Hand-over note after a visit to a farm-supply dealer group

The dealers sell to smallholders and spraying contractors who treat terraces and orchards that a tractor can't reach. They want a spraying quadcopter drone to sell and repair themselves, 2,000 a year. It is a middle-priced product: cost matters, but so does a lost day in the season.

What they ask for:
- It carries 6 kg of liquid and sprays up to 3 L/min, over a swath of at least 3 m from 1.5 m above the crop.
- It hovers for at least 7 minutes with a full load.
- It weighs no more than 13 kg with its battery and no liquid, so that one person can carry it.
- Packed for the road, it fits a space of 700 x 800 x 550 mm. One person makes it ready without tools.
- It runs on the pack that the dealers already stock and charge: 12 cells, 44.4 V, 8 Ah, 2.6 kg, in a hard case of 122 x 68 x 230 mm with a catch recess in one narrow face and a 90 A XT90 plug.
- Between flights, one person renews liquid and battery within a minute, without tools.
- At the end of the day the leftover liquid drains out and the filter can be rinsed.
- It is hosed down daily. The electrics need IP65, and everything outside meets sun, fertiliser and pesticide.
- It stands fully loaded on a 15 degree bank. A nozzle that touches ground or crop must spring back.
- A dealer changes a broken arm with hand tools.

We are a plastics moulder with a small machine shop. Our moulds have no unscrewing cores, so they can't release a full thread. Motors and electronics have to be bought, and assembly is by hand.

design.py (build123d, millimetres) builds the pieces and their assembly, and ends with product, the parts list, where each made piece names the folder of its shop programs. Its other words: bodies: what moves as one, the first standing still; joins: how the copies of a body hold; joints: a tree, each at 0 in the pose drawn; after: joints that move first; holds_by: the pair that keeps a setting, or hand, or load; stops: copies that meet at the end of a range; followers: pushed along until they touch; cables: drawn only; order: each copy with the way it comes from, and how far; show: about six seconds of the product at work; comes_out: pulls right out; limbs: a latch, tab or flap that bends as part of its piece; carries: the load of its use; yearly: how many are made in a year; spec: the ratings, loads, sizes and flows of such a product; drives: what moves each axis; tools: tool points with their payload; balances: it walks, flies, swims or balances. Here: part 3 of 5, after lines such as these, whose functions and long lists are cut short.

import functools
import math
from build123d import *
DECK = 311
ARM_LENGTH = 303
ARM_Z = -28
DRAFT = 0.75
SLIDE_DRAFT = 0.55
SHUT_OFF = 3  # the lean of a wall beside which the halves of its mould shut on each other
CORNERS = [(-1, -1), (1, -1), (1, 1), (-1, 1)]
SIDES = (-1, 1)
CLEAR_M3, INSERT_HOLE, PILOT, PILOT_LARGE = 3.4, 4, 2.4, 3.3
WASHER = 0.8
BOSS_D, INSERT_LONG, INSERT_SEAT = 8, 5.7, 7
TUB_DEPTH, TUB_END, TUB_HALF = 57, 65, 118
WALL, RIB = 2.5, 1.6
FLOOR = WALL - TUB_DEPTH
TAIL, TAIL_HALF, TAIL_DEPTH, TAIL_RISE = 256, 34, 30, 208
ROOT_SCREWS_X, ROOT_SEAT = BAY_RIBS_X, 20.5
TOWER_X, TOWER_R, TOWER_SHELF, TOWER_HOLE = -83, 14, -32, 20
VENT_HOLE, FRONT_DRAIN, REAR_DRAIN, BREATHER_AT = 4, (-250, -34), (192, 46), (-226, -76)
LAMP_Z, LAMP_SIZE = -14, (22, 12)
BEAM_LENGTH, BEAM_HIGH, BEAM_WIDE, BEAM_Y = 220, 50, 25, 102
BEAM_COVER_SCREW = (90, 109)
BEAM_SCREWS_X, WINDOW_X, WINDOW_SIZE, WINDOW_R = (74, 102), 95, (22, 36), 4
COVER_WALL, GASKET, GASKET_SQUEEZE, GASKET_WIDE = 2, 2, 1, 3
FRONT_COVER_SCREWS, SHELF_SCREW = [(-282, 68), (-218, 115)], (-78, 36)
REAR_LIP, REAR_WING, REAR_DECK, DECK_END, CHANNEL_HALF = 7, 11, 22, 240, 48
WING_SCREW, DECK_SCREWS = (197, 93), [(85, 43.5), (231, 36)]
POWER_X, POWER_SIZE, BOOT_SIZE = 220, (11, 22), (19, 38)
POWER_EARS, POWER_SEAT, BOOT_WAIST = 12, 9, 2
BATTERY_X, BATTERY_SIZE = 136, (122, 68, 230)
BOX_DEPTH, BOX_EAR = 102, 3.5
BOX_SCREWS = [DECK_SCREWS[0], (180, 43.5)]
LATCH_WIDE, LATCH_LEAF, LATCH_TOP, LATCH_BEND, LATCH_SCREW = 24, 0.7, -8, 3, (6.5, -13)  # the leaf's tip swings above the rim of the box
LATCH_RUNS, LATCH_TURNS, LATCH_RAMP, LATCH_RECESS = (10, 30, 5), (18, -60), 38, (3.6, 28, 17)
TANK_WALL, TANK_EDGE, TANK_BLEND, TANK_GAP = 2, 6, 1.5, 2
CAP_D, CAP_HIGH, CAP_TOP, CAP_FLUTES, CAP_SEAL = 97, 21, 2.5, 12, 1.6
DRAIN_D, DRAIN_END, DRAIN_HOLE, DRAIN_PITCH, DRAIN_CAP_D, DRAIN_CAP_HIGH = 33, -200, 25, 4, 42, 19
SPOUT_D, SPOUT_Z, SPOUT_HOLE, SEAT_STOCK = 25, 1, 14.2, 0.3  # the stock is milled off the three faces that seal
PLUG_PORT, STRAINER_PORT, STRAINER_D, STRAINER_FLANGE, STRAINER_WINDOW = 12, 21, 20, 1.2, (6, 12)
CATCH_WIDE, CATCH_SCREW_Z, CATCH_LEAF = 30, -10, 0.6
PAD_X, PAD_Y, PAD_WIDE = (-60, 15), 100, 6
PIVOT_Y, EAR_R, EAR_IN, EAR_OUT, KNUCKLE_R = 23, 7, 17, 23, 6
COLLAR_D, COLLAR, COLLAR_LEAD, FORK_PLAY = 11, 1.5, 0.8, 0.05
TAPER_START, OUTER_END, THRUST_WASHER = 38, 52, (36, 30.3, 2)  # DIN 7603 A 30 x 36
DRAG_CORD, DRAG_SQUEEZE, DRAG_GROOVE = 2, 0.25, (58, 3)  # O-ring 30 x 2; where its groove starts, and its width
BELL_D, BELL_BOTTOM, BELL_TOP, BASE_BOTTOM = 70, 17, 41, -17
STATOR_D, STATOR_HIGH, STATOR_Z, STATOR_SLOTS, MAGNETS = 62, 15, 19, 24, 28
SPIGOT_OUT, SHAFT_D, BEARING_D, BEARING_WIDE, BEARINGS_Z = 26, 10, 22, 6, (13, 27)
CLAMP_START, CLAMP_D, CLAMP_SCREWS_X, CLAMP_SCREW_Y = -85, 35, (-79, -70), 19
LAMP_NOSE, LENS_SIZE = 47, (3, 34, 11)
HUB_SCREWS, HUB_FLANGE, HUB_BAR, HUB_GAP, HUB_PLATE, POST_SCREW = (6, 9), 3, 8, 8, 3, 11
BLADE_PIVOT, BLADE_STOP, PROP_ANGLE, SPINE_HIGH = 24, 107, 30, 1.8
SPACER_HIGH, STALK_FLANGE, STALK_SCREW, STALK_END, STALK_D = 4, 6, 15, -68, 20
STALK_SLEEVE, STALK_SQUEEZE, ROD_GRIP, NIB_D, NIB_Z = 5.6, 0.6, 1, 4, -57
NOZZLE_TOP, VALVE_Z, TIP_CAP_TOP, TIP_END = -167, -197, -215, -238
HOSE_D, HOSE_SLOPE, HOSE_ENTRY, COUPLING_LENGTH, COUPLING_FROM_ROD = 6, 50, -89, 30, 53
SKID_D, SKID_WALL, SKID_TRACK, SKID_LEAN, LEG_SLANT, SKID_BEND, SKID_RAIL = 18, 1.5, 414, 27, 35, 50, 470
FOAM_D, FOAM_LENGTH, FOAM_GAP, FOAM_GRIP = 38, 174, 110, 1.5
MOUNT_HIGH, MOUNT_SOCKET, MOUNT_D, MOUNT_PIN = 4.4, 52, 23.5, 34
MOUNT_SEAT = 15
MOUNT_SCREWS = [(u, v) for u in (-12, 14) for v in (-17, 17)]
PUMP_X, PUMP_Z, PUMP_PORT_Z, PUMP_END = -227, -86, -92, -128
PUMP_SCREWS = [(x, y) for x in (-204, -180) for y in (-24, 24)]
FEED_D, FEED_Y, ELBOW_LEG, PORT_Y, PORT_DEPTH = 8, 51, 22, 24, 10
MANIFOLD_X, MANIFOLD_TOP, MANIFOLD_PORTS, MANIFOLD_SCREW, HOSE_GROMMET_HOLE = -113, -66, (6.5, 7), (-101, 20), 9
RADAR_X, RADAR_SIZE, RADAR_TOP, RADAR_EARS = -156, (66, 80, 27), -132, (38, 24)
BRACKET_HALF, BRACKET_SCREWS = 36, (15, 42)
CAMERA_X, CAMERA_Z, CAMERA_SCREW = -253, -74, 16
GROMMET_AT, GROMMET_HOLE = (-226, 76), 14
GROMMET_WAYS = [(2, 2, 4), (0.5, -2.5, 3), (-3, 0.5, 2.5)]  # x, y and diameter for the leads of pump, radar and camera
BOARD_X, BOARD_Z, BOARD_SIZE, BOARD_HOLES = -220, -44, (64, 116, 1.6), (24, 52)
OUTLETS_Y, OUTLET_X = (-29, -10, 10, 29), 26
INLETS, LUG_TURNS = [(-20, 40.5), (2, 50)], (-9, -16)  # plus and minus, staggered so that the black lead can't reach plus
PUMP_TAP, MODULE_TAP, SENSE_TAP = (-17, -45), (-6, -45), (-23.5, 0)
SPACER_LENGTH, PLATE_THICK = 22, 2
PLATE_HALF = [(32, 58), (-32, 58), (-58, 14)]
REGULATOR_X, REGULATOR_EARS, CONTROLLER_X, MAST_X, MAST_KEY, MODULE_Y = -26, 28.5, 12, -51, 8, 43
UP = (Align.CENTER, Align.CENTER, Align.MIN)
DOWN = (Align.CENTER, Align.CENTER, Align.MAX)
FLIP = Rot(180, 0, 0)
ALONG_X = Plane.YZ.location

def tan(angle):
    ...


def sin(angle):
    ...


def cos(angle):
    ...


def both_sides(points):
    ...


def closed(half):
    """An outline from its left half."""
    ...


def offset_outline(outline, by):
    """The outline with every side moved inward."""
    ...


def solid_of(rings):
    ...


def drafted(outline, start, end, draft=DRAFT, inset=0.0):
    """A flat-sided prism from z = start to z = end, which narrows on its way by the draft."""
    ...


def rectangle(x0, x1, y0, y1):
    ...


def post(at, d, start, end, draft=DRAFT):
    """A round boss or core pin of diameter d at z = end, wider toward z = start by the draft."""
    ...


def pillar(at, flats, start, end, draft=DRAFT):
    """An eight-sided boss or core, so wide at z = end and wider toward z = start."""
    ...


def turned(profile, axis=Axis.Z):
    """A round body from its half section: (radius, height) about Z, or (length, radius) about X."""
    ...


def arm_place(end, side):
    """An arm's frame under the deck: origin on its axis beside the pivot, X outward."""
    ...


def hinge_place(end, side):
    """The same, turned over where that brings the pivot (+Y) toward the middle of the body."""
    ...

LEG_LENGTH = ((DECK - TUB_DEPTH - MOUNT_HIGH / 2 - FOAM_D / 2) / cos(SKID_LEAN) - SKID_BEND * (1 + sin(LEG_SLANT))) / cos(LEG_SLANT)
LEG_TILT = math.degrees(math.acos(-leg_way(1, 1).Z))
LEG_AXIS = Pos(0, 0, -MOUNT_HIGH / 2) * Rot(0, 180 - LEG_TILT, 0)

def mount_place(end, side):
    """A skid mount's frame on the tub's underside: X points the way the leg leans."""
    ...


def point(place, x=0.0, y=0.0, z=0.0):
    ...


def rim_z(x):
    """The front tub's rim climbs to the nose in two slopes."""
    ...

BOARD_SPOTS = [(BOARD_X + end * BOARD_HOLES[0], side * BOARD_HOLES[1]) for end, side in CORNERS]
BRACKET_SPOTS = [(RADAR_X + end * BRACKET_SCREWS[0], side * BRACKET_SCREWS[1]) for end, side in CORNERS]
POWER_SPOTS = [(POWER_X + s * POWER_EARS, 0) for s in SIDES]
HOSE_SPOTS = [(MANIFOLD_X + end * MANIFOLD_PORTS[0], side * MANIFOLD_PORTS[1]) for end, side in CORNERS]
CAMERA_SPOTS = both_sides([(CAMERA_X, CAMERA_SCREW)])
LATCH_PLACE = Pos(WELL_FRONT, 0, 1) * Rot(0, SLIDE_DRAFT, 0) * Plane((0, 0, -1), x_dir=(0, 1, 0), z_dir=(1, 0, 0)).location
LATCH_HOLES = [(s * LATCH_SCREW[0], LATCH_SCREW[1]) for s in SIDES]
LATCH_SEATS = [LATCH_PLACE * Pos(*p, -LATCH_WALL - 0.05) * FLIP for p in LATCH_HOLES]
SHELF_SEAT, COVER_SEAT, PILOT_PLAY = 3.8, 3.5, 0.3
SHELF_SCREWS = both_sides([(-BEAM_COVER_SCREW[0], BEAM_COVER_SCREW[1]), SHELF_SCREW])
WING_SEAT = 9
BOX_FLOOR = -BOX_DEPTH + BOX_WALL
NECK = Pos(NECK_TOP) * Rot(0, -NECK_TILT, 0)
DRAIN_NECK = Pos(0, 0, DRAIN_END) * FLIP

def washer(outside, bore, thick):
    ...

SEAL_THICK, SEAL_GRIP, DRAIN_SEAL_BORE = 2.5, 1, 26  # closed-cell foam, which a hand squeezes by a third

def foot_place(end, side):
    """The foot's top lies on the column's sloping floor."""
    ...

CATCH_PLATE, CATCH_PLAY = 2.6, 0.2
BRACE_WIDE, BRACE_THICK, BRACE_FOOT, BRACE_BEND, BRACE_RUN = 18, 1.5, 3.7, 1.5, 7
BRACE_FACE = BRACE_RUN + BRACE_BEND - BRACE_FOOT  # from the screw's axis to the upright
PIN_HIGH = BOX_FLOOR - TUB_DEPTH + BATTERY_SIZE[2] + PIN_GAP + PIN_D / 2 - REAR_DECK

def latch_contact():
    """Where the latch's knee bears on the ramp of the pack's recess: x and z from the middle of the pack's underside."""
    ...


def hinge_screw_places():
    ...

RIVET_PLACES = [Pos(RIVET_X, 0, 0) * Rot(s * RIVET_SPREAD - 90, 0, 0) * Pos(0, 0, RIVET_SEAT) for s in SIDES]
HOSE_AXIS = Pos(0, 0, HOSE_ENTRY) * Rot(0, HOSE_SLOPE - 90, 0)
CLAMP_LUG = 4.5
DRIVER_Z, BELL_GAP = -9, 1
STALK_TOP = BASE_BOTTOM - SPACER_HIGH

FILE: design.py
def make_spray_tip():
    with BuildPart() as tip:
        add(turned([(2, TIP_CAP_TOP - 12), (7.8, TIP_CAP_TOP - 12), (7.8, TIP_CAP_TOP - 14), (5.9, TIP_CAP_TOP - 14), (5.9, TIP_END + 2), (4, TIP_END), (0.5, TIP_END), (0.5, TIP_END + 3), (2, TIP_END + 5)]))
        with Locations((0, 0, TIP_END)):
            Box(14, 1.2, 4, mode=Mode.SUBTRACT)
    return tip.part


def make_coupling():
    half = COUPLING_LENGTH / 2 - 2.5
    return turned([(HOSE_D / 2, -half), (6.3, -half), (6.3, -5), (5.2, -3), (5.2, 3), (6.3, 5), (6.3, half), (HOSE_D / 2, half)])


def collet(hose):
    return turned([(hose / 2, 0), (hose / 2 + 1.5, 0), (hose / 2 + 1.5, 1), (hose / 2 + 4, 1), (hose / 2 + 4, 2.5), (hose / 2, 2.5)])


def make_small_collet():
    return collet(HOSE_D)


def make_large_collet():
    return collet(FEED_D)


LEG_TOP = LEG_LENGTH - MOUNT_SEAT


def make_skid():
    """Flat in XY, with the rail on the X axis."""
    knee = Vector(SKID_RAIL / 2 + SKID_BEND * cos(LEG_SLANT), SKID_BEND * (1 + sin(LEG_SLANT)))
    way = Vector(-sin(LEG_SLANT), cos(LEG_SLANT))
    twin = lambda p: Vector(-p.X, p.Y)
    top, foot = knee + way * LEG_TOP, Vector(SKID_RAIL / 2, 0)
    with BuildPart() as skid:
        with BuildLine():
            Line(top, knee)
            TangentArc(knee, foot, tangent=-way)
            Line(foot, twin(foot))
            TangentArc(twin(foot), twin(knee), tangent=(-1, 0))
            Line(twin(knee), twin(top))
        with BuildSketch(Plane(top, z_dir=way)):
            Circle(SKID_D / 2)
            Circle(SKID_D / 2 - SKID_WALL, mode=Mode.SUBTRACT)
        sweep()
        with Locations(*(Plane(at, z_dir=along) for at, along in skid_holes())):
            Cylinder(CLEAR_M3 / 2, SKID_D + 4, mode=Mode.SUBTRACT)
    return skid.part


def skid_place(side):
    return Plane((0, side * SKID_TRACK / 2, FOAM_D / 2 - DECK), x_dir=(1, 0, 0), z_dir=(0, -cos(SKID_LEAN), -side * sin(SKID_LEAN))).location


MOUNT_CROSS = LEG_AXIS * Pos(0, 0, MOUNT_PIN) * Rot(90, 0, 0)


def skid_holes():
    """Middle and direction of the cross hole in each leg."""
    planes = [Plane(skid_place(-1).inverse() * mount_place(end, -1) * MOUNT_CROSS) for end in SIDES]
    return [(plane.origin, plane.z_dir) for plane in planes]


def make_foam_sleeve():
    with BuildPart() as sleeve:
        with BuildSketch(Plane.YZ):
            Circle(FOAM_D / 2)
            Circle((SKID_D - FOAM_GRIP) / 2, mode=Mode.SUBTRACT)
        extrude(amount=FOAM_LENGTH / 2, both=True)
    return sleeve.part


MOUNT_PLATE = [(-18, -19), (-14, -23), (16, -23), (20, -19), (24, 0), (20, 19), (16, 23), (-14, 23), (-18, 19)]
MOUNT_FLAT = MOUNT_D / 2 + 0.6


def skid_mount_moulding():
    """Drawn along the leg, so the pockets in the plate lean with it."""
    lean = Plane(LEG_AXIS).z_dir * (1 / cos(LEG_TILT))
    with BuildPart() as mount:
        add(post((0, 0), MOUNT_D, -14, MOUNT_SOCKET).moved(LEG_AXIS))
        add(drafted(rectangle(-3.5, 3.5, -MOUNT_FLAT, MOUNT_FLAT), -6, MOUNT_PIN + 4, inset=(-MOUNT_PIN - 3) * tan(DRAFT)).moved(LEG_AXIS))
        tip = point(LEG_AXIS, -MOUNT_D / 2 + 1, 0, MOUNT_SOCKET - 14)
        web = [(12, -1.6, -2), (23, -1, -2), (23, 1, -2), (12, 1.6, -2)]
        add(solid_of([web, *([web[k - 1], web[k], tip] for k in range(4))]))
        split(bisect_by=Plane.XY.offset(-1), keep=Keep.BOTTOM)
        add(drafted(MOUNT_PLATE, -MOUNT_HIGH, 0, 1))
        # Pockets in the face that meets the tub
        for cell in [rectangle(x, x + 7, y, y + 6.8) for x in (-15.5, -6.8, 1.9, 10.6) for y in (-11.9, -3.4, 5.1)] + [rectangle(-8, 7, s * 13.6, s * 20.8) for s in SIDES]:
            mouth, floor = ([tuple(Vector(*p) + lean * deep) for p in offset_outline(cell, inset)] for deep, inset in ((-0.1, 0), (2, 0.08)))
            add(solid_of([mouth, floor, *([mouth[k - 1], mouth[k], floor[k], floor[k - 1]] for k in range(4))]), mode=Mode.SUBTRACT)
        add(post((0, 0), SKID_D + 0.1, MOUNT_SOCKET + 1, MOUNT_SEAT, SLIDE_DRAFT).moved(LEG_AXIS), mode=Mode.SUBTRACT)
        add(post((0, 0), SKID_D - 2, MOUNT_SEAT + 1, -10, 1).moved(LEG_AXIS) & drafted(rectangle(-50, 50, -50, 50), -MOUNT_HIGH, -60, 0), mode=Mode.SUBTRACT)
    return mount.part


def make_skid_mount():
    with BuildPart() as mount:
        add(skid_mount_moulding())
        with Locations(*MOUNT_SCREWS):
            Hole(CLEAR_M3 / 2, MOUNT_HIGH + 0.01)
        with Locations(MOUNT_CROSS):
            Hole(CLEAR_M3 / 2)
    return mount.part


def feed_port(plane):
    """A push-in port of the 8 mm line, along the plane's Z: what it adds and what it takes away."""
    return post((0, 0), 13, 0, PORT_Y, 0).moved(plane.location), [post((0, 0), FEED_D, PORT_Y + 1, PORT_Y - PORT_DEPTH, 0).moved(plane.location), post((0, 0), 5, PORT_Y, -2, 0).moved(plane.location)]


PUMP_D, PUMP_FOOT = 38, 4.5
ROUND_PLUG_LONG, ROUND_PLUG_CUPS = 9, 3  # the lead runs through the boot to the solder cups
PUMP_SOCKET = Plane((PUMP_END - 6, 18, PUMP_Z + TUB_DEPTH + 12), z_dir=(0, 1, 0)).location


def round_socket(grip=0.0):
    """The room of a sealed plug's nose, with the flat that keys it."""
    return post((0, 0), 5.5 + 2 * grip, -4, 0, 0).split(Plane.YZ.offset(2 + grip), Keep.BOTTOM)


def make_sealed_plug():
    with BuildPart() as plug:
        add(turned([(0, 0), (4, 0), (4, ROUND_PLUG_LONG - 4), (2.6, ROUND_PLUG_LONG), (2, ROUND_PLUG_LONG), (2, ROUND_PLUG_CUPS), (0, ROUND_PLUG_CUPS)]))
        add(round_socket(0.02))
    return plug.part


def make_pump():
    """Origin on the tub's underside."""
    axis, ports = PUMP_Z + TUB_DEPTH, PUMP_PORT_Z + TUB_DEPTH
    with BuildPart() as pump:
        with Locations(ALONG_X * Pos(0, axis, PUMP_X + 14)):
            Cylinder(PUMP_D / 2, PUMP_END - PUMP_X - 14, align=UP)
        with BuildSketch(Plane.YZ.offset(PUMP_X - 8)):
            with Locations((0, axis - 7)):
                RectangleRounded(36, 50, 8)
        extrude(amount=26)
        with Locations(*((PUMP_X - 8, y, axis - 10) for y in (-7, 7))):
            Cylinder(5.5, 38)
        with Locations(*(Pos(PUMP_X - 8, y, axis + z) * Rot(0, -90, 0) for y, z in ((-15, 10), (15, 10), (-15, -22), (15, -22)))):
            Cylinder(2.4, 2, align=UP)
        with BuildSketch():
            with Locations(*((x, 0) for x, y in PUMP_SCREWS[::2])):
                SlotCenterToCenter(2 * PUMP_SCREWS[1][1], 11, rotation=90)
        extrude(amount=-PUMP_FOOT)
        with Locations(*((x, 0, -1) for x, y in PUMP_SCREWS[::2])):
            Box(11, 26, 16, align=DOWN)
        for side in SIDES:
            boss, bores = feed_port(Plane((PUMP_X, 0, ports), z_dir=(0, side, 0)))
            add(boss)
            add(bores, mode=Mode.SUBTRACT)
        with Locations(*PUMP_SCREWS):
            Hole(2.15, PUMP_FOOT + 0.01)
        with Locations(PUMP_SOCKET):
            Cylinder(4, 8, align=DOWN)
            add(round_socket(), mode=Mode.SUBTRACT)
        with Locations((0, 0, axis)):  # room for the rotor
            add(turned([(PUMP_X + 5, 0), (PUMP_X + 5, 11), (PUMP_X + 17, 11), (PUMP_X + 17, 2.55), (PUMP_X + 22, 2.55), (PUMP_X + 22, 13), (PUMP_END - 8, 13), (PUMP_END - 8, 2.55),
                        (PUMP_END - 2, 2.55), (PUMP_END - 2, 0)], Axis.X), mode=Mode.SUBTRACT)
    return pump.part


def make_pump_rotor():
    with BuildPart() as rotor:
        add(turned([(PUMP_X + 6, 0), (PUMP_X + 6, 2.5), (PUMP_X + 22.1, 2.5), (PUMP_X + 22.1, 12.5), (PUMP_END - 22, 12.5), (PUMP_END - 22, 6), (PUMP_END - 8.1, 6), (PUMP_END - 8.1, 2.5),
                    (PUMP_END - 3, 2.5), (PUMP_END - 3, 0)], Axis.X))
        with Locations(ALONG_X * Pos(0, 1.5, PUMP_X + 11)):
            Cylinder(8, 6)
    return rotor.part


def make_elbow():
    """Origin at the corner; the hose enters along X and the stem along Z."""
    short = 14
    with BuildPart() as elbow:
        Sphere(7)
        add([post((0, 0), 13, 0, short, 0), turned([(0, 0), (0, 6), (8, 6), (10, 7.5), (ELBOW_LEG, 7.5), (ELBOW_LEG, 0)], Axis.X)])
        add([post((0, 0), FEED_D, short + 1, 8, 0), post((0, 0), 5, short, -2, 0), post((0, 0), FEED_D, ELBOW_LEG + 1, 10, 0).moved(ALONG_X), post((0, 0), 5, ELBOW_LEG, 0, 0).moved(ALONG_X)], mode=Mode.SUBTRACT)
    return elbow.part


def make_elbow_stem():
    with BuildPart() as stem:
        add(post((0, 0), FEED_D, 8, FEED_Y - PORT_Y + PORT_DEPTH, 0))
        add(post((0, 0), 11, 14, FEED_Y - PORT_Y - 7, 0))
        with BuildSketch(Plane.XY.offset(FEED_Y - PORT_Y)):
            RegularPolygon(6, 6, major_radius=False)
        extrude(amount=-7)
        Hole(2.5, 100)
    return stem.part


def feed_hose(rear):
    with BuildPart() as hose:
        with BuildSketch(Plane.YZ):
            Circle(FEED_D / 2)
            Circle(2.5, mode=Mode.SUBTRACT)
        extrude(amount=rear - PUMP_X - 20)
    return hose.part


def make_suction_hose():
    return feed_hose(TOWER_X)


def make_pressure_hose():
    return feed_hose(MANIFOLD_X)


PLUG_D, PLUG_END, PLUG_SEAL, SEAL_SQUEEZE, PLUG_NUT, SPOUT_THREAD = 12, -24, 1.2, 0.3, 12, 14
PLUG_FLANGE, PLUG_RECESS, PLUG_HEXAGON, PLUG_NUT_NECK = (24, 3), 21, (17, 4), (18, 7)
SOCKET_MOUTH, SOCKET_NECK, SOCKET_FOOT, MOUNT_RUBBER = -8, 12, -78, 3


def make_liquid_socket():
    """It floats in its rubber mount, and so follows the tank's plug."""
    top, bottom, neck = TOWER_SHELF + MOUNT_RUBBER, TOWER_SHELF - WALL - MOUNT_RUBBER, SOCKET_NECK / 2
    return turned([(8.5, SOCKET_MOUTH), (9.5, SOCKET_MOUTH), (9.5, top), (neck, top), (neck, bottom), (8, bottom), (8, SOCKET_FOOT), (FEED_D / 2, SOCKET_FOOT), (FEED_D / 2, SOCKET_FOOT + PORT_DEPTH),
                   (3, SOCKET_FOOT + PORT_DEPTH), (3, PLUG_END - 2), (PLUG_D / 2 + 0.05, PLUG_END - 2), (PLUG_D / 2 + 0.05, SOCKET_MOUTH - 5)])


MOUNT_SQUEEZE = 0.6


def make_socket_mount():
    """Its bore is drawn free; the socket's neck squeezes it into the shelf's hole."""
    hole, neck, below = TOWER_HOLE / 2, SOCKET_NECK / 2 - MOUNT_SQUEEZE, TOWER_SHELF - WALL
    return turned([(neck, TOWER_SHELF + MOUNT_RUBBER), (hole + 2.5, TOWER_SHELF + MOUNT_RUBBER), (hole + 2.5, TOWER_SHELF), (hole, TOWER_SHELF), (hole, below), (hole + 0.8, below),
                   (hole - 1, below - MOUNT_RUBBER), (neck, below - MOUNT_RUBBER)])


def make_socket_elbow():
    with BuildPart() as elbow:
        add(turned([(0, SOCKET_FOOT + PORT_DEPTH), (FEED_D / 2, SOCKET_FOOT + PORT_DEPTH), (FEED_D / 2, SOCKET_FOOT - 3), (7, SOCKET_FOOT - 3), (7, PUMP_PORT_Z - 8), (0, PUMP_PORT_Z - 8)]))
        boss, bores = feed_port(Plane((0, 0, PUMP_PORT_Z), z_dir=(0, -1, 0)))
        add(boss)
        add([*bores, post((0, 0), 5, 0, PUMP_PORT_Z - 2, 0)], mode=Mode.SUBTRACT)
    return elbow.part


def ring_nut(thread, flats, high):
    with BuildPart() as nut:
        with BuildSketch():
            RegularPolygon(flats / 2, 6, major_radius=False)
            Circle(thread / 2, mode=Mode.SUBTRACT)
        extrude(amount=high)
    return nut.part


def make_plug_nut():
    """Its chamfered neck reaches down into the spout, and its hexagon stands clear of the tank's floor, under the filler."""
    r, high = PLUG_NUT_NECK[0] / 2, PLUG_NUT_NECK[1]
    with BuildPart() as nut:
        add(turned([(SPOUT_THREAD / 2, 0), (r - 0.8, 0), (r, 0.8), (r, high), (SPOUT_THREAD / 2, high)]))
        with Locations((0, 0, high)):
            add(ring_nut(SPOUT_THREAD, 19, PLUG_NUT - high))
    return nut.part


def make_plug_seal():
    """Drawn as thick as it is before the nut draws the plug's rim onto the seat."""
    return washer(19, SPOUT_THREAD, PLUG_SEAL + SEAL_SQUEEZE)


def make_tank_plug():
    """It goes in from below with its dip hose on. Its washer seals on the spout's milled outer face, and the rim round the washer limits the squeeze."""
    r, thread, recess, under = PLUG_FLANGE[0] / 2, SPOUT_THREAD / 2, SPOUT_Z - PLUG_SEAL, SPOUT_Z - PLUG_FLANGE[1]
    top = SPOUT_Z + TANK_WALL + PLUG_NUT + 1
    with BuildPart() as plug:
        add(turned([(2.5, PLUG_END), (PLUG_D / 2 - 1, PLUG_END), (PLUG_D / 2, PLUG_END + 2), (PLUG_D / 2, under), (r, under), (r, SPOUT_Z), (PLUG_RECESS / 2, SPOUT_Z), (PLUG_RECESS / 2, recess),
                    (thread, recess), (thread, top), (6, top + 1), (6, PLUG_PORT + PORT_DEPTH), (FEED_D / 2, PLUG_PORT + PORT_DEPTH), (FEED_D / 2, PLUG_PORT), (2.5, PLUG_PORT)]))
        with Locations((0, 0, under - PLUG_HEXAGON[1])):
            add(ring_nut(PLUG_D - 1, *PLUG_HEXAGON))
    return plug.part


MANIFOLD_FOOT = 3


def make_manifold():
    """It hangs under the tub, so that no joint of the pressure line lies in the room of the electrics."""
    outlets = [(x - MANIFOLD_X, y) for x, y in HOSE_SPOTS]
    ears = [(x - MANIFOLD_X, y) for x, y in both_sides([MANIFOLD_SCREW])]
    gallery = MANIFOLD_TOP - PORT_DEPTH - 4
    with BuildPart() as manifold:
        add([post(p, 12, MANIFOLD_TOP, gallery, 0) for p in outlets] + [post((0, 0), 14, gallery, PUMP_PORT_Z - 8, 0)])
        with BuildSketch(Plane.XY.offset(gallery - 4)):
            RectangleRounded(26, 30, 4)
        extrude(amount=8)
        for x, y in ears:
            with Locations((x - 4, math.copysign(15, y), -TUB_DEPTH)):
                Box(9, 3, -TUB_DEPTH - gallery, align=DOWN)
            with Locations((x - 1.5, y - math.copysign(1, y), -TUB_DEPTH)):
                Box(12, 10, MANIFOLD_FOOT, align=DOWN)
        boss, bores = feed_port(Plane((0, 0, PUMP_PORT_Z), z_dir=(0, 1, 0)))
        add(boss)
        add([*bores, post((0, 0), 5, gallery, PUMP_PORT_Z - 2, 0)], mode=Mode.SUBTRACT)
        add([way for p in outlets for way in (post(p, HOSE_D, MANIFOLD_TOP + 1, MANIFOLD_TOP - PORT_DEPTH, 0), post(p, 4.5, MANIFOLD_TOP, gallery, 0))], mode=Mode.SUBTRACT)
        with Locations((0, 0, gallery)):
            Box(19, 20, 5, mode=Mode.SUBTRACT)
        with Locations(*((*p, -TUB_DEPTH) for p in ears)):
            Hole(CLEAR_M3 / 2, MANIFOLD_FOOT + 0.01)
    return manifold.part


def make_hose_grommet():
    r = HOSE_GROMMET_HOLE / 2
    return turned([(HOSE_D / 2, -1.5), (r + 1.5, -1.5), (r + 1.5, 0), (r, 0), (r, WALL), (r + 0.6, WALL), (r - 0.5, WALL + 2), (HOSE_D / 2, WALL + 2)])


def make_breather():
    """Its membrane lets the barometer feel the outside air, and keeps water out."""
    r = GROMMET_HOLE / 2
    with BuildPart() as breather:
        add(turned([(0, -4), (r + 1, -4), (r + 2, -3), (r + 2, 0), (r, 0), (r, WALL), (r + 0.5, WALL), (r - 0.5, WALL + 3), (r - 1.3, WALL + 3), (r - 1.3, -0.6), (0, -0.6),
                    (0, -1), (r - 1.3, -1), (r - 1.3, -3), (0, -3)]))
        with Locations(*(Pos(0, 0, -2) * Rot(0, 0, 60 * k) for k in range(3))):
            Box(4 * r, 3, 1.2, mode=Mode.SUBTRACT)
    return breather.part


BRACKET_FLANGE, BRACKET_GRID, GRID_PITCH, TRAY_HALF = 3, 10, 17.6, 27.2
BRACKET_DEEP = -RADAR_TOP - TUB_DEPTH


def bracket_room(wall=0.0):
    """The room between the legs, with so much of their walls and of the tray."""
    return drafted(rectangle(-100, 100, -TRAY_HALF - 0.1, TRAY_HALF + 0.1), WALL - BRACKET_DEEP - wall, 1, -SHUT_OFF, wall * (tan(SHUT_OFF) - 1))


def bracket_cells():
    """The pockets between the ribs of the left leg, and the slope under the flange that lets their slide out."""
    cells = [rectangle(s * 0.9, s * (BRACKET_GRID - 2.4), z - GRID_PITCH + 1.8, z) for s in SIDES for k in range(4) for z in [-BRACKET_FLANGE - 1.5 - k * GRID_PITCH]]
    pockets = [drafted(cell, BRACKET_HALF + 1, TRAY_HALF, 1) for cell in cells]
    slope = drafted(rectangle(2 - BRACKET_GRID, BRACKET_GRID - 2, -BRACKET_FLANGE - 1, -BRACKET_FLANGE + 0.05), BRACKET_HALF, 60, -1)
    return [pocket.moved(Plane.XZ.location).cut(bracket_room(WALL)) for pocket in (*pockets, slope)]


def make_radar_bracket():
    """A hat that hangs round the pump's motor; origin on the tub's underside."""
    ears = [(e * RADAR_EARS[0], s * RADAR_EARS[1]) for e, s in CORNERS]
    with BuildPart() as bracket:
        add(drafted(rectangle(-15, 15, -BRACKET_HALF, BRACKET_HALF), 0, -BRACKET_DEEP, 1) & bracket_room(WALL))
        with BuildSketch():
            with Locations(*((0, s * (BRACKET_SCREWS[1] - 4)) for s in SIDES)):
                RectangleRounded(2 * BRACKET_SCREWS[0] + 10, 18, 4)
        extrude(amount=-BRACKET_FLANGE, taper=1)
        add(drafted(rectangle(-BRACKET_GRID, BRACKET_GRID, -BRACKET_HALF, BRACKET_HALF), -1, -BRACKET_DEEP, 0.6))
        add([cell.rotate(Axis.Z, turn) for cell in bracket_cells() for turn in (0, 180)], mode=Mode.SUBTRACT)
        add(bracket_room(), mode=Mode.SUBTRACT)
        add(drafted(rectangle(-RADAR_EARS[0] - 5, RADAR_EARS[0] + 5, -TRAY_HALF, TRAY_HALF), WALL - BRACKET_DEEP, -BRACKET_DEEP, 1))
        add([pillar(p, 6, 1 - BRACKET_DEEP, 8 - BRACKET_DEEP, 1) for p in ears])
        add([drafted(rectangle(-RADAR_EARS[0], RADAR_EARS[0], y - 0.9, y + 0.9), 1 - BRACKET_DEEP, 7 - BRACKET_DEEP, 1) for y in (-RADAR_EARS[1], 0, RADAR_EARS[1])])
        add([post(p, PILOT, -BRACKET_DEEP - 1, 9 - BRACKET_DEEP, 0) for p in ears], mode=Mode.SUBTRACT)
        with Locations(*((x - RADAR_X, y) for x, y in BRACKET_SPOTS)):
            Hole(CLEAR_M3 / 2, BRACKET_FLANGE + 0.01)
    return bracket.part


RADAR_EAR = 6
RADAR_SOCKET = Pos(-RADAR_SIZE[0] / 2 - 2, 10, -17) * Rot(0, -90, 0)


def make_radar():
    long, wide, high = RADAR_SIZE
    with BuildPart() as radar:
        with BuildSketch():
            RectangleRounded(long, wide, 6)
        extrude(amount=-high)
        fillet(radar.edges().group_by(Axis.Z)[0], 2)
        with BuildSketch():
            RectangleRounded(long + 3, wide + 3, 7)
            with Locations(*((0, s * RADAR_EARS[1]) for s in SIDES)):
                SlotCenterToCenter(2 * RADAR_EARS[0], 9)
        extrude(amount=-RADAR_EAR)
        with Locations(RADAR_SOCKET):
            Cylinder(4, 3, align=DOWN)
            add(round_socket(), mode=Mode.SUBTRACT)
        with Locations(*((e * RADAR_EARS[0], s * RADAR_EARS[1]) for e, s in CORNERS)):
            Hole(CLEAR_M3 / 2)
    return radar.part


CAMERA_FOOT = 2
CAMERA_SIZE = (16, 19.4, 19)
CAMERA_SOCKET = Pos(0, 4, CAMERA_Z + TUB_DEPTH - CAMERA_SIZE[2] / 2) * FLIP  # underneath, so that water runs off along the lead


def make_camera():
    """On its own fork; origin on the tub's underside."""
    z = CAMERA_Z + TUB_DEPTH
    with BuildPart() as camera:
        with BuildSketch():
            SlotCenterToCenter(2 * CAMERA_SCREW, 9, rotation=90)
        extrude(amount=-CAMERA_FOOT)
        with Locations(*((0, s * 10.5, 0) for s in SIDES)):
            Box(9, 2, 4 - z, align=DOWN)
        with Locations((0, 0, z)):
            Box(*CAMERA_SIZE)
            add(turned([(0, 0), (0, 8), (-12, 8), (-13, 6.5), (-18, 6.5), (-18, 5), (-17, 4.5), (-17.5, 0)], Axis.X))
        with Locations(*((0, s * CAMERA_SCREW) for s in SIDES)):
            Hole(CLEAR_M3 / 2)
        add(round_socket().moved(CAMERA_SOCKET), mode=Mode.SUBTRACT)
    return camera.part


def make_grommet():
    r = GROMMET_HOLE / 2
    with BuildPart() as grommet:
        add(turned([(0, -1.5), (r + 2, -1.5), (r + 2, 0), (r, 0), (r, WALL), (r + 0.7, WALL), (r - 0.5, WALL + 2), (0, WALL + 2)]))
        for x, y, d in GROMMET_WAYS:
            with Locations((x, y)):
                Hole(d / 2)
    return grommet.part


def make_tail_lamp():
    """Origin on the outside of the tail wall."""
    with BuildPart() as lamp:
        with BuildSketch(Plane.YZ):
            SlotOverall(*LAMP_SIZE)
        extrude(amount=-9)
        with BuildSketch(Plane.YZ):
            SlotOverall(LAMP_SIZE[0] + 4, LAMP_SIZE[1] + 4)
        extrude(amount=2.5, taper=25)
    return lamp.part


BATTERY_GLAND, STRAP_WIDE = 9, 22


def make_battery():
    """Origin in the middle of its underside."""
    long, wide, high = BATTERY_SIZE
    with BuildPart() as battery:
        with BuildSketch():
            RectangleRounded(long, wide, 4)
        extrude(amount=high)
        chamfer(battery.edges().group_by(Axis.Z)[-1] + battery.edges().group_by(Axis.Z)[0], 2)
        # Seams of the end caps
        with BuildSketch(*(Plane.XY.offset(z) for z in (21, high - 42, high - 32))):
            Rectangle(long + 2, wide + 2)
            RectangleRounded(long - 0.8, wide - 0.8, 3.6, mode=Mode.SUBTRACT)
        extrude(amount=0.8, mode=Mode.SUBTRACT)
        # Corner posts of the end caps
        with BuildSketch(Plane.XY.offset(high - 42)):
            with GridLocations(long - 36, wide, 2, 2):
                Rectangle(0.8, 0.8)
            with GridLocations(long, wide - 30, 2, 2):
                Rectangle(0.8, 0.8)
        extrude(amount=42, mode=Mode.SUBTRACT)
        with Locations(*((0, s * wide / 2, 0) for s in SIDES)):
            Box(long - 36, 2, 19, align=UP, mode=Mode.SUBTRACT)
        # Recess for the latch
        (x, z), (deep, broad, tall) = latch_contact(), LATCH_RECESS
        ramp = [(at, z + (at - x) / tan(LATCH_RAMP)) for at in (-long / 2 - 1, deep - long / 2)]
        with BuildSketch(Plane.XZ):
            Polygon(*ramp, (deep - long / 2, z + tall - 6), (-long / 2 - 1, z + tall), align=None)
        extrude(amount=broad / 2, both=True, mode=Mode.SUBTRACT)
        with Locations(*((0, s * wide / 2, high / 2 - 10) for s in SIDES)):
            Box(long - 36, 2, high - 64, mode=Mode.SUBTRACT)
        with Locations((0, 0, high)):
            Box(long - 34, wide + 2, 8, mode=Mode.SUBTRACT)
        with Locations(*((16, s * wide / 2, high - 20) for s in SIDES)):
            Box(40, 2, 12, mode=Mode.SUBTRACT)
        # Buttons of the charge gauges, and the leads' gland
        with Locations(*((2, s * (wide / 2 - 1), high - 20) for s in SIDES)):
            Box(4, 1.6, 8)
        with Locations((long / 2, 0, high - BATTERY_GLAND)):
            Box(6, 20, 10)
        # Carrying strap
        with BuildSketch(Plane.XZ):
            with BuildLine():
                ThreePointArc((-50, high - 1), (0, high + 22), (50, high - 1))
                ThreePointArc((-46, high - 1), (0, high + 19.5), (46, high - 1))
                Line((-50, high - 1), (-46, high - 1))
                Line((50, high - 1), (46, high - 1))
            make_face()
        extrude(amount=STRAP_WIDE / 2, both=True)
        # The strap's inner loop
        with BuildSketch(Plane.XZ):
            with BuildLine():
                loops = [Spline((-38 + inset, high - 5), (-22 + inset, high + 4), (0, high + 17.5 - inset), (22 - inset, high + 4), (38 - inset, high - 5)) for inset in (0, 2.5)]
                for end in (0, 1):
                    Line(*(loop @ end for loop in loops))
            make_face()
        extrude(amount=STRAP_WIDE / 2, both=True)
    return battery.part


POWER_FLANGE, POWER_HIGH = 2.5, 2.5
POWER_STROKE = 9


def plug_outline(size, play=0.0):
    """The keyed section of an XT plug: two corners are cut."""
    x, y, key = size[0] / 2 - play, size[1] / 2 - play, size[0] / 4
    return [(-x, -y), (x, -y), (x, y - key), (x - key, y), (key - x, y), (-x, y - key)]


POWER_FOOT = POWER_SEAT - 3

def make_power_socket():  # XT90
    """It stands on the tub, so that the cover lifts off without its leads. Origin on the deck."""
    with BuildPart() as socket:
        with BuildSketch(Plane.XY.offset(POWER_FOOT - REAR_DECK)):
            RectangleRounded(*POWER_SIZE, 1)
        extrude(amount=REAR_DECK + POWER_HIGH - POWER_FOOT)
        with BuildSketch(Plane.XY.offset(POWER_SEAT - REAR_DECK)):
            SlotCenterToCenter(2 * POWER_EARS, 9)
            with GridLocations(2 * POWER_EARS, 1, 2, 1):
                Circle(CLEAR_M3 / 2, mode=Mode.SUBTRACT)
        extrude(amount=POWER_FLANGE)
        add(drafted(plug_outline(POWER_SIZE, 1), POWER_HIGH + 1, POWER_HIGH - POWER_STROKE - 0.5, 0), mode=Mode.SUBTRACT)
    return socket.part


def make_socket_boot():
    """It snaps into the cover and grips the socket all round; its dust cap stands open on a strap."""
    waist, ear = [size + 2 * BOOT_WAIST for size in POWER_SIZE], BOOT_SIZE[1] / 2
    with BuildPart() as boot:
        with BuildSketch():
            RectangleRounded(*BOOT_SIZE, 4)
        extrude(amount=POWER_FLANGE)
        with BuildSketch():
            RectangleRounded(*waist, 3)
        extrude(amount=-COVER_WALL)
        with BuildSketch(Plane.XY.offset(-COVER_WALL)):
            RectangleRounded(waist[0] + 1.4, waist[1] + 1.4, 3.7)
        extrude(amount=-2, taper=30)
        with BuildSketch():
            RectangleRounded(POWER_SIZE[0] - 0.6, POWER_SIZE[1] - 0.6, 0.7)
        extrude(amount=10, both=True, mode=Mode.SUBTRACT)
        with BuildSketch(Plane.YZ):
            Polygon((ear - 1, 0), (38, 0), (38, 44), (36, 44), (36, 2), (ear - 1, 2), align=None)
        extrude(amount=5, both=True)
        with Locations((0, 34, 25)):
            Box(POWER_SIZE[0] + 2, 6, POWER_SIZE[1] + 2)
    return boot.part


BATTERY_PLUG, OUTLET_SIZE, OUTLET_LONG, OUTLET_NOSE, OUTLET_PLUG = 14, (8, 16), 16, 7, 12


def make_battery_plug():  # XT90
    with BuildPart() as plug:
        add(drafted(plug_outline(POWER_SIZE, 1.05), 0, -POWER_STROKE, 0))
        add(drafted(plug_outline(POWER_SIZE), 0, BATTERY_PLUG, 0))
    return plug.part


def make_drive_plug():  # XT60, male
    with BuildPart() as shroud:
        with Locations((0, 0, -OUTLET_NOSE)):
            Box(*OUTLET_SIZE, OUTLET_NOSE + OUTLET_PLUG, align=UP)
        add(drafted(plug_outline(OUTLET_SIZE, 1), -OUTLET_NOSE - 1, 0.5, 0), mode=Mode.SUBTRACT)
    return shroud.part


def make_drive_socket():  # XT60, female
    with BuildPart() as socket:
        add(drafted(plug_outline(OUTLET_SIZE, 0.98), 0, -OUTLET_NOSE, 0))
        with Locations((0, 0, -OUTLET_NOSE)):
            Box(*OUTLET_SIZE, OUTLET_LONG - OUTLET_NOSE, align=DOWN)
    return socket.part


BOARD_CORNER, XT60_PINS_X, XT60_PITCH, TAP_PITCH = 3, 18.6, 7.2, 4.8
TERMINAL_SIZE, TERMINAL_PITCH, STUD_D, STUD_LONG = (10, 10, 8), 4.435, 5, 8
LUG_WIDE, LUG_THICK, LUG_LONG, LUG_BARREL, LEAD_D = 10, 1.2, 20, (7.5, 11), 6.5


def make_terminal():
    with BuildPart() as terminal:
        Box(*TERMINAL_SIZE, align=UP)
        with GridLocations(TERMINAL_PITCH, TERMINAL_PITCH, 3, 3):
            Box(1.1, 1.1, 2.5, align=DOWN)
        with Locations((0, 0, TERMINAL_SIZE[2])):
            Cylinder(STUD_D / 2, STUD_LONG, align=UP)
        chamfer(terminal.edges().sort_by(Axis.Z)[-1], 0.5)
    return terminal.part


def make_lug():
    """Crimped on a main lead. It passes the beam and its windows, so socket and leads come out as one."""
    d, long = LUG_BARREL
    with BuildPart() as lug:
        with BuildSketch():
            Circle(LUG_WIDE / 2)
            Polygon(*closed([(0, -LUG_WIDE / 2), (LUG_LONG - long - 2, -LUG_WIDE / 2), (LUG_LONG - long + 2, -2)]), align=None)
        extrude(amount=LUG_THICK)
        Hole(STUD_D / 2 + 0.15)
        with Locations((LUG_LONG, 0, d / 2)):
            add(turned([(-long, 0), (-long, d / 2), (0, d / 2), (0, LEAD_D / 2), (-2, LEAD_D / 2), (-2, 0)], Axis.X))
    return lug.part


def make_power_board():
    with BuildPart() as board:
        with BuildSketch():
            RectangleRounded(*BOARD_SIZE[:2], BOARD_CORNER)
            with GridLocations(2 * BOARD_HOLES[0], 2 * BOARD_HOLES[1], 2, 2):
                Circle(1.6, mode=Mode.SUBTRACT)
            with Locations(*INLETS):
                with GridLocations(TERMINAL_PITCH, TERMINAL_PITCH, 3, 3):
                    Circle(1.85 / 2, mode=Mode.SUBTRACT)
            with Locations(*((XT60_PINS_X, y + s * XT60_PITCH / 2) for y in OUTLETS_Y for s in SIDES)):
                Circle(1.35, mode=Mode.SUBTRACT)
            with Locations(*((x + s * TAP_PITCH / 2, y) for x, y in (PUMP_TAP, MODULE_TAP) for s in SIDES), *((SENSE_TAP[0] + s * TAP_PITCH, SENSE_TAP[1]) for s in (-1, 0, 1))):
                Circle(0.8, mode=Mode.SUBTRACT)
        extrude(amount=BOARD_SIZE[2])
    return board.part


def make_spacer():
    with BuildPart() as spacer:
        with BuildSketch():
            RegularPolygon(2.75, 6, major_radius=False)
        extrude(amount=SPACER_LENGTH)
        Cylinder(1.5, 6, align=DOWN)
        with Locations((0, 0, SPACER_LENGTH)):
            Hole(1.5, 8)
    return spacer.part


PLATE_CORNER = 4
PLATE_CLEAR = [(e * BOARD_HOLES[0], s * BOARD_HOLES[1]) for e, s in CORNERS] + [(MAST_X, 0)] + [(REGULATOR_X, s * REGULATOR_EARS) for s in SIDES] + [(MAST_X, MAST_KEY)]


def make_controller_plate():
    with BuildPart() as plate:
        with BuildSketch() as outline:
            Polygon(*closed(PLATE_HALF), align=None)
            fillet(outline.vertices(), PLATE_CORNER)
            with Locations(*PLATE_CLEAR):
                Circle(CLEAR_M3 / 2, mode=Mode.SUBTRACT)
        extrude(amount=PLATE_THICK)
    return plate.part


SIGNAL_PLUG, SUPPLY_PLUG, PLUG_NOSE = (4, 8, 5), (5, 10, 8), 4  # section, and length outside the socket


def plug_socket(size, grip=0.0):
    return drafted(plug_outline(size, 0.5 - grip), 0, -PLUG_NOSE, 0)


def keyed_plug(size):
    with BuildPart() as plug:
        Box(*size, align=UP)
        add(plug_socket(size, 0.02))
    return plug.part


def make_signal_plug():
    return keyed_plug(SIGNAL_PLUG)


def make_supply_plug():  # XT30
    return keyed_plug(SUPPLY_PLUG)


CONTROLLER_SIZE, MODULE_SIZE, RECEIVER_SIZE, REGULATOR_SIZE, REGULATOR_EAR = (38, 60, 18), (34, 20, 12), (40, 20, 12), (34, 47, 24), 2
MAST_HIGH, ANTENNA_SIZE, AERIAL_X, AERIAL_SIZE = 48, (42, 12), 15, (7, 50)
# Each unit on the plate: where it stands, its size, and the sockets in its top by what they lead to
UNITS = {
    "Flight controller": ((CONTROLLER_X, 0), CONTROLLER_SIZE, {"supply": (-4, -22), "sense": (-12, -22), "regulator": (-11, 0), "antenna": (10, 0), "receiver": (-8, 22), "radar": (-1, 22)}),
    "Power module": ((0, -MODULE_Y), MODULE_SIZE, {"board": (MODULE_TAP[0], 0), "controller": (8, 0)}),
    "Receiver": ((0, MODULE_Y), RECEIVER_SIZE, {"controller": (4, 0), "camera": (-4, 0)}),
    "Pump regulator": ((REGULATOR_X, 0), REGULATOR_SIZE, {"board": (PUMP_TAP[0] - REGULATOR_X, -16), "pump": (0, 16), "controller": (9, 0)}),
}
SUPPLY_SOCKETS = ("board", "pump")
# In the controller's rear face: tail lamp, and outputs M1 to M4
REAR_SOCKETS = [Pos(CONTROLLER_SIZE[0] / 2, y, CONTROLLER_SIZE[2] / 2) * Rot(0, 90, 0) for y in (-22.5, -13.5, -4.5, 4.5, 13.5)]


def module(name):
    """A boxed unit with its keyed sockets."""
    _, (long, wide, high), sockets = UNITS[name]
    with BuildPart() as box:
        with BuildSketch():
            RectangleRounded(long, wide, 2)
        extrude(amount=high)
        chamfer(box.edges().group_by(Axis.Z)[-1], 1)
        add([plug_socket(SUPPLY_PLUG if use in SUPPLY_SOCKETS else SIGNAL_PLUG).moved(Pos(*at, high)) for use, at in sockets.items()], mode=Mode.SUBTRACT)
    return box.part


def make_flight_controller():
    with BuildPart() as controller:
        add(module("Flight controller"))
        add([plug_socket(SIGNAL_PLUG).moved(place) for place in REAR_SOCKETS], mode=Mode.SUBTRACT)
    return controller.part


def make_power_module():
    return module("Power module")


def make_receiver():
    with BuildPart() as receiver:
        add(module("Receiver"))
        with Locations(*((s * AERIAL_X, 0, RECEIVER_SIZE[2]) for s in SIDES)):
            Cylinder(2.5, 5, align=UP)
    return receiver.part


def make_aerial():
    """It stands above the metal of the bay, under the plastic cover."""
    r, high = AERIAL_SIZE[0] / 2, AERIAL_SIZE[1]
    return turned([(2.5, 0), (r, 0), (r, 12), (r - 1, 16), (r - 1.5, high - 1), (r - 2.5, high), (0, high), (0, 5.5), (2.5, 5.5)])


def make_pump_regulator():
    with BuildPart() as regulator:
        add(module("Pump regulator"))
        with BuildSketch():
            SlotCenterToCenter(2 * REGULATOR_EARS, 9, rotation=90)
        extrude(amount=REGULATOR_EAR)
        with Locations(*((0, s * REGULATOR_EARS) for s in SIDES)):
            Hole(CLEAR_M3 / 2)
    return regulator.part


def make_antenna():
    r, top = ANTENNA_SIZE[0] / 2, MAST_HIGH + ANTENNA_SIZE[1]
    with BuildPart() as antenna:
        add(turned([(0, 0), (4, 0), (4, MAST_HIGH), (r, MAST_HIGH), (r, top - 3), (r - 4, top), (0, top)]))
        with BuildSketch():
            SlotCenterToCenter(2 * MAST_KEY, 9, rotation=90)
        extrude(amount=3)
        with Locations((0, MAST_KEY)):  # the peg that sets the compass's heading
            Cylinder(CLEAR_M3 / 2 - 0.03, PLATE_THICK, align=DOWN)
        Hole(1.5, 8)
    return antenna.part


def screw(d, length, head_d, head_high, key=0.0, dome=0.0):
    """A screw whose head bears on z = 0."""
    with BuildPart() as piece:
        add(turned([(0, -length), (d / 2 - 0.12 * d, -length), (d / 2, 0.12 * d - length), (d / 2, 0), (head_d / 2, 0), (head_d / 2, head_high - max(dome, 0.1 * d)),
                    (head_d / 2 - max(dome, 0.1 * d), head_high), (0, head_high)]))
        with BuildSketch(Plane.XY.offset(head_high)):
            RegularPolygon(key / 2, 6, major_radius=False)
        extrude(amount=-0.55 * head_high, mode=Mode.SUBTRACT)
    return piece.part


@functools.cache
def make_cap_screw(d, length):
    return screw(d, length, 1.5 * d + 1, d, d / 2 + 1)


@functools.cache
def make_button_screw(d, length):
    return screw(d, length, 1.9 * d, 0.55 * d, d / 2 + 0.5, 0.4 * d)


@functools.cache
def make_tapping_screw(d, length):
    with BuildPart() as piece:
        add(turned([(0, -length), (0.1 * d, -length), (d / 2, 0.8 * d - length), (d / 2, 0), (0.95 * d, 0), (0.95 * d, 0.48 * d), (0.62 * d, 0.83 * d), (0, 0.83 * d)]))
        with Locations((0, 0, 0.83 * d)):
            Box(d, 0.25 * d, d, mode=Mode.SUBTRACT)
            Box(0.25 * d, d, d, mode=Mode.SUBTRACT)
    return piece.part


@functools.cache
def make_lock_nut(d, flats, high, hexagon=None):
    with BuildPart() as nut:
        add(ring_nut(d, flats, hexagon or 0.64 * high))
        add(turned([(d / 2, 0), (0.47 * flats, 0), (0.47 * flats, 0.85 * high), (0.4 * flats, high), (d / 2, high)]))
    return nut.part


def make_insert():
    return turned([(1.5, 0), (INSERT_HOLE / 2, 0), (INSERT_HOLE / 2, -INSERT_LONG), (1.5, -INSERT_LONG)])


def make_stalk_washer():  # ISO 7093 M3
    return washer(9, 3.2, WASHER)


def make_m4_washer():
    return washer(9, 4.3, WASHER)


# Where the copies stand
BODY = Pos(0, 0, DECK)
UNDER = BODY * Pos(0, 0, -TUB_DEPTH)
ARM_NAMES = ["front left", "rear left", "rear right", "front right"]
ARMS = [BODY * arm_place(*corner) for corner in CORNERS]
HINGES = [BODY * hinge_place(*corner) for corner in CORNERS]
MOUNTS = [BODY * mount_place(*corner) for corner in CORNERS]
MOTORS = [arm * Pos(ARM_LENGTH, 0, 0) for arm in ARMS]
ROTORS = [Pos(motor.position) * Rot(0, 0, -end * side * PROP_ANGLE) for motor, (end, side) in zip(MOTORS, CORNERS)]
HUBS = [rotor * Pos(0, 0, BELL_TOP) for rotor in ROTORS]
BLADES = [hub * Rot(0, 0, turn) * Pos(BLADE_PIVOT, 0, HUB_BAR + HUB_GAP / 2) for hub in HUBS for turn in (0, 180)]
COUPLINGS = [motor * HOSE_AXIS * Pos(0, 0, COUPLING_FROM_ROD) for motor in MOTORS]
STALK_SEATS = [motor * Pos(s * STALK_SCREW, 0, STALK_TOP - STALK_FLANGE + STALK_SQUEEZE) * FLIP for motor in MOTORS for s in SIDES]
HALF_TURNS = [Location(), Rot(0, 0, 180)]
BEAMS = [BODY * turn * Pos(0, -BEAM_Y, ARM_Z) for turn in HALF_TURNS]
CATCHES = [BODY * turn * Plane((0, BEAM_WIDE / 2 - BEAM_Y, 0), x_dir=(-1, 0, 0), z_dir=(0, 1, 0)).location for turn in HALF_TURNS]
BOARD = BODY * Pos(BOARD_X, 0, BOARD_Z)
LUGS = [BOARD * Pos(*at, BOARD_SIZE[2] + TERMINAL_SIZE[2]) * Rot(0, 0, turn) for at, turn in zip(INLETS, LUG_TURNS)]
PLATE = BOARD * Pos(0, 0, BOARD_SIZE[2] + SPACER_LENGTH)
PLATE_TOP = PLATE * Pos(0, 0, PLATE_THICK)
OUTLETS = [BOARD * Plane((OUTLET_X + OUTLET_LONG / 2, y, BOARD_SIZE[2] + OUTLET_SIZE[0] / 2), x_dir=(0, 0, -1), z_dir=(1, 0, 0)).location for y in OUTLETS_Y]
ELBOWS = [BODY * Plane((x, side * FEED_Y, PUMP_PORT_Z), x_dir=(way, 0, 0), z_dir=(0, -side, 0)).location
          for x, side, way in ((PUMP_X, -1, 1), (TOWER_X, -1, -1), (PUMP_X, 1, 1), (MANIFOLD_X, 1, -1))]
RADAR = BODY * Pos(RADAR_X, 0, RADAR_TOP)
POWER = BODY * Pos(POWER_X, 0, REAR_DECK)
BATTERY = UNDER * Pos(BATTERY_X, 0, BOX_FLOOR)
DRAIN = BODY * DRAIN_NECK
FRONT_SEATS = [BODY * Pos(x, y, rim_z(x) - 0.5) for x, y in both_sides(FRONT_COVER_SCREWS)]
SKIDS = [BODY * turn * skid_place(-1) for turn in HALF_TURNS]
CAMERA = UNDER * Pos(CAMERA_X, 0, 0)
UNIT_PLACES = {name: PLATE_TOP * Pos(*at) for name, (at, size, sockets) in UNITS.items()}
TOP_SOCKETS = {(name, use): UNIT_PLACES[name] * Pos(*at, size[2]) for name, (_, size, sockets) in UNITS.items() for use, at in sockets.items()}
# Each plug: the unit that it goes into, and its place
PLUGS = {
    "Signal plug": [*((name, place) for (name, use), place in TOP_SOCKETS.items() if use not in SUPPLY_SOCKETS),
                    *(("Flight controller", UNIT_PLACES["Flight controller"] * place) for place in REAR_SOCKETS)],
    "Supply plug": [(name, place) for (name, use), place in TOP_SOCKETS.items() if use in SUPPLY_SOCKETS],
    "Sealed plug": [("Pump", UNDER * PUMP_SOCKET), ("Radar", RADAR * RADAR_SOCKET), ("Camera", CAMERA * CAMERA_SOCKET)],
}


def under(spots, depth):
    return [UNDER * Pos(x, y, -depth) * FLIP for x, y in spots]


def on_body(spots, z):
    return [BODY * Pos(x, y, z) for x, y in spots]


PLACES = {
    **dict.fromkeys(["Front tub", "Rear tub", "Front cover", "Rear cover", "Front gasket", "Rear gasket", "Tank"], [BODY]),
    "Beam": BEAMS,
    "Beam screw": [place for end in SIDES for x in BEAM_SCREWS_X for spots in [both_sides([(end * x, BEAM_Y)])] for place in on_body(spots, 0) + under(spots, 0)],
    "Tank catch": CATCHES,
    "Catch spring": [catch * Pos(0, 0, CATCH_PLATE) for catch in CATCHES],
    "Catch screw": [catch * Pos(0, CATCH_SCREW_Z, CATCH_PLATE + CATCH_LEAF) for catch in CATCHES],
    "Tank pad": on_body(both_sides([(0, PAD_Y)]), 0),
    "Front insert": FRONT_SEATS + on_body(both_sides([SHELF_SCREW]), 0),
    "Rear insert": on_body(both_sides([WING_SCREW, *DECK_SCREWS]), 0) + on_body(POWER_SPOTS, POWER_SEAT),
    "Board insert": on_body(BOARD_SPOTS, BOARD_Z),
    "Mount insert": [mount * Pos(*p) * FLIP for mount in MOUNTS for p in MOUNT_SCREWS],
    "Nose screw": [seat * Pos(0, 0, COVER_SEAT + 0.5) for seat in FRONT_SEATS],
    "Shelf screw": on_body(SHELF_SCREWS, SHELF_SEAT),
    "Wing screw": on_body(both_sides([BEAM_COVER_SCREW, WING_SCREW]), WING_SEAT),
    "Deck screw": on_body(both_sides(DECK_SCREWS[:1]), REAR_DECK + BRACE_THICK) + on_body(both_sides(DECK_SCREWS[1:]), REAR_DECK),
    "Pin bracket": [BODY * Pos(x, y, REAR_DECK) * turn for (x, y), turn in zip(both_sides(DECK_SCREWS[:1]), HALF_TURNS[::-1])],
    "Battery pin": [BODY * Plane((DECK_SCREWS[0][0], BRACE_FACE - DECK_SCREWS[0][1], REAR_DECK + PIN_HIGH), x_dir=(1, 0, 0), z_dir=(0, -1, 0)).location],
    "Battery box": [UNDER * Pos(BATTERY_X, 0, 0)],
    "Box screw": under(both_sides(BOX_SCREWS), BOX_EAR),
    "Battery latch": [BODY * LATCH_PLACE],
    "Latch screw": [BODY * seat for seat in LATCH_SEATS],
    "Latch nut": [BODY * LATCH_PLACE * Pos(*p, LATCH_LEAF) for p in LATCH_HOLES],
    "Battery": [BATTERY],
    "Battery plug": [POWER * Pos(0, 0, POWER_HIGH)],
    **dict.fromkeys(["Power socket", "Socket boot"], [POWER]),
    "Socket screw": on_body(POWER_SPOTS, POWER_SEAT + POWER_FLANGE),
    "Tail lamp": [BODY * Pos(TAIL, 0, 0) * Rot(0, DRAFT, 0) * Pos(0, 0, LAMP_Z)],
    "Filler cap": [BODY * NECK],
    "Filler seal": [BODY * NECK * Pos(0, 0, CAP_SEAL - SEAL_THICK)],
    "Vent valve": [BODY * NECK * Pos(0, 0, CAP_SEAL + CAP_TOP)],
    "Drain cap": [DRAIN],
    "Drain seal": [DRAIN * Pos(0, 0, CAP_SEAL - SEAL_THICK)],
    "Strainer": [BODY * Pos(0, 0, DRAIN_END)],
    "Tank foot": [BODY * foot_place(*corner) for corner in CORNERS],
    **dict.fromkeys(["Tank plug", "Liquid socket", "Socket mount", "Socket elbow"], on_body([(TOWER_X, 0)], 0)),
    "Plug seal": on_body([(TOWER_X, 0)], SPOUT_Z - PLUG_SEAL - SEAL_SQUEEZE / 2),
    "Plug nut": on_body([(TOWER_X, 0)], SPOUT_Z + TANK_WALL - SEAT_STOCK),
    "Manifold": on_body([(MANIFOLD_X, 0)], 0),
    "Manifold screw": under(both_sides([MANIFOLD_SCREW]), MANIFOLD_FOOT),
    "Hose grommet": on_body(HOSE_SPOTS, -TUB_DEPTH),
    "Breather": on_body([BREATHER_AT], -TUB_DEPTH),
    "Drain valve": on_body([FRONT_DRAIN, *both_sides([REAR_DRAIN])], FLOOR),
    "Pump": [UNDER],
    "Pump rotor": [BODY * Pos(0, 0, PUMP_Z)],
    "Pump screw": under(PUMP_SCREWS, PUMP_FOOT),
    **dict.fromkeys(["Elbow", "Elbow stem"], ELBOWS),
    "Elbow collet": [elbow * Pos(ELBOW_LEG, 0, 0) * ALONG_X for elbow in ELBOWS],
    "Suction hose": [ELBOWS[0] * Pos(10, 0, 0)],
    "Pressure hose": [ELBOWS[2] * Pos(10, 0, 0)],
    "Radar bracket": [UNDER * Pos(RADAR_X, 0, 0)],
    "Bracket screw": under(BRACKET_SPOTS, BRACKET_FLANGE),
    "Radar": [RADAR],
    "Radar screw": [RADAR * Pos(end * RADAR_EARS[0], side * RADAR_EARS[1], -RADAR_EAR) * FLIP for end, side in CORNERS],
    "Camera": [CAMERA],
    "Camera screw": under(CAMERA_SPOTS, CAMERA_FOOT),
    "Grommet": [UNDER * Pos(*GROMMET_AT)],
    "Power board": [BOARD],
    "Terminal": [BOARD * Pos(*at, BOARD_SIZE[2]) for at in INLETS],
    "Lug": LUGS,
    "Terminal nut": [lug * Pos(0, 0, LUG_THICK) for lug in LUGS],
    **dict.fromkeys(["Drive socket", "Drive plug"], OUTLETS),
    "Spacer": on_body(BOARD_SPOTS, BOARD_Z + BOARD_SIZE[2]),
    "Controller plate": [PLATE],
    "Plate screw": [PLATE_TOP * Pos(*p) for p in PLATE_CLEAR[:4]],
    **{name: [place] for name, place in UNIT_PLACES.items()},
    **{name: [place for unit, place in sockets] for name, sockets in PLUGS.items()},
    "Aerial": [UNIT_PLACES["Receiver"] * Pos(s * AERIAL_X, 0, RECEIVER_SIZE[2]) for s in SIDES],
    "Regulator screw": [PLATE_TOP * Pos(*p, REGULATOR_EAR) for p in PLATE_CLEAR[5:7]],
    "Regulator nut": [PLATE * Pos(*p) * FLIP for p in PLATE_CLEAR[5:7]],
    "Antenna": [PLATE_TOP * Pos(MAST_X, 0, 0)],
    "Antenna screw": [PLATE * Pos(MAST_X, 0, 0) * FLIP],
    "Skid": SKIDS,
    "Foam sleeve": [skid * Pos(end * (FOAM_GAP + FOAM_LENGTH) / 2, 0, 0) for skid in SKIDS for end in SIDES],
    "Skid mount": MOUNTS,
    "Mount screw": [mount * Pos(*p, -MOUNT_HIGH) * FLIP for mount in MOUNTS for p in MOUNT_SCREWS],
    "Leg screw": [mount * MOUNT_CROSS * Pos(0, 0, MOUNT_FLAT) for mount in MOUNTS],
    "Leg nut": [mount * MOUNT_CROSS * FLIP * Pos(0, 0, MOUNT_FLAT) for mount in MOUNTS],
    **dict.fromkeys(["Arm root", "Root bung", "Arm tube"], ARMS),
    **dict.fromkeys(["Inner hinge", "Outer hinge"], HINGES),
    "Root screw": [arm * Pos(x, 0, ROOT_SEAT) for arm in ARMS for x in ROOT_SCREWS_X],
    "Hinge screw": [hinge * place for hinge in HINGES for place in hinge_screw_places()],
    "Pivot bush": [hinge * Pos(0, PIVOT_Y, 0) * turn * Pos(0, 0, EAR_IN - FORK_PLAY) for hinge in HINGES for turn in (Location(), FLIP)],
    "Tube rivet": [hinge * place for hinge in HINGES for place in RIVET_PLACES],
    "Head washer": [hinge * Pos(0, PIVOT_Y, EAR_OUT) for hinge in HINGES],
    "Pivot bolt": [hinge * Pos(0, PIVOT_Y, EAR_OUT + WASHER) for hinge in HINGES],
    "Nut washer": [hinge * Pos(0, PIVOT_Y, -EAR_OUT) * FLIP for hinge in HINGES],
    "Pivot nut": [hinge * Pos(0, PIVOT_Y, -EAR_OUT - WASHER) * FLIP for hinge in HINGES],
    "Lock sleeve": [hinge * ALONG_X for hinge in HINGES],
    "Thrust washer": [hinge * ALONG_X * Pos(0, 0, OUTER_END) for hinge in HINGES],
    "Drag ring": [hinge * ALONG_X * Pos(0, 0, DRAG_GROOVE[0] + DRAG_GROOVE[1] / 2) for hinge in HINGES],
    **dict.fromkeys(["Motor base", "Nozzle rod", "Nozzle body", "Tip cap", "Spray tip"], MOTORS),
    "Motor driver": [motor * Pos(0, 0, DRIVER_Z) for motor in MOTORS],
    "Motor lamp": [motor * Pos(LAMP_NOSE, 0, -7) for motor in MOTORS],
    "Stator": [motor * Pos(0, 0, STATOR_Z) for motor in MOTORS],
    "Winding": [motor * place for motor in MOTORS for place in (Pos(0, 0, STATOR_Z + STATOR_HIGH), Pos(0, 0, STATOR_Z) * FLIP)],
    **dict.fromkeys(["Bearing outer", "Bearing inner"], [motor * Pos(0, 0, z) for motor in MOTORS for z in BEARINGS_Z]),
    "Bell": ROTORS,
    "Clamp screw": [motor * Pos(x, side * CLAMP_SCREW_Y, CLAMP_LUG) for motor in MOTORS for x in CLAMP_SCREWS_X for side in SIDES],
    "Prop hub": HUBS,
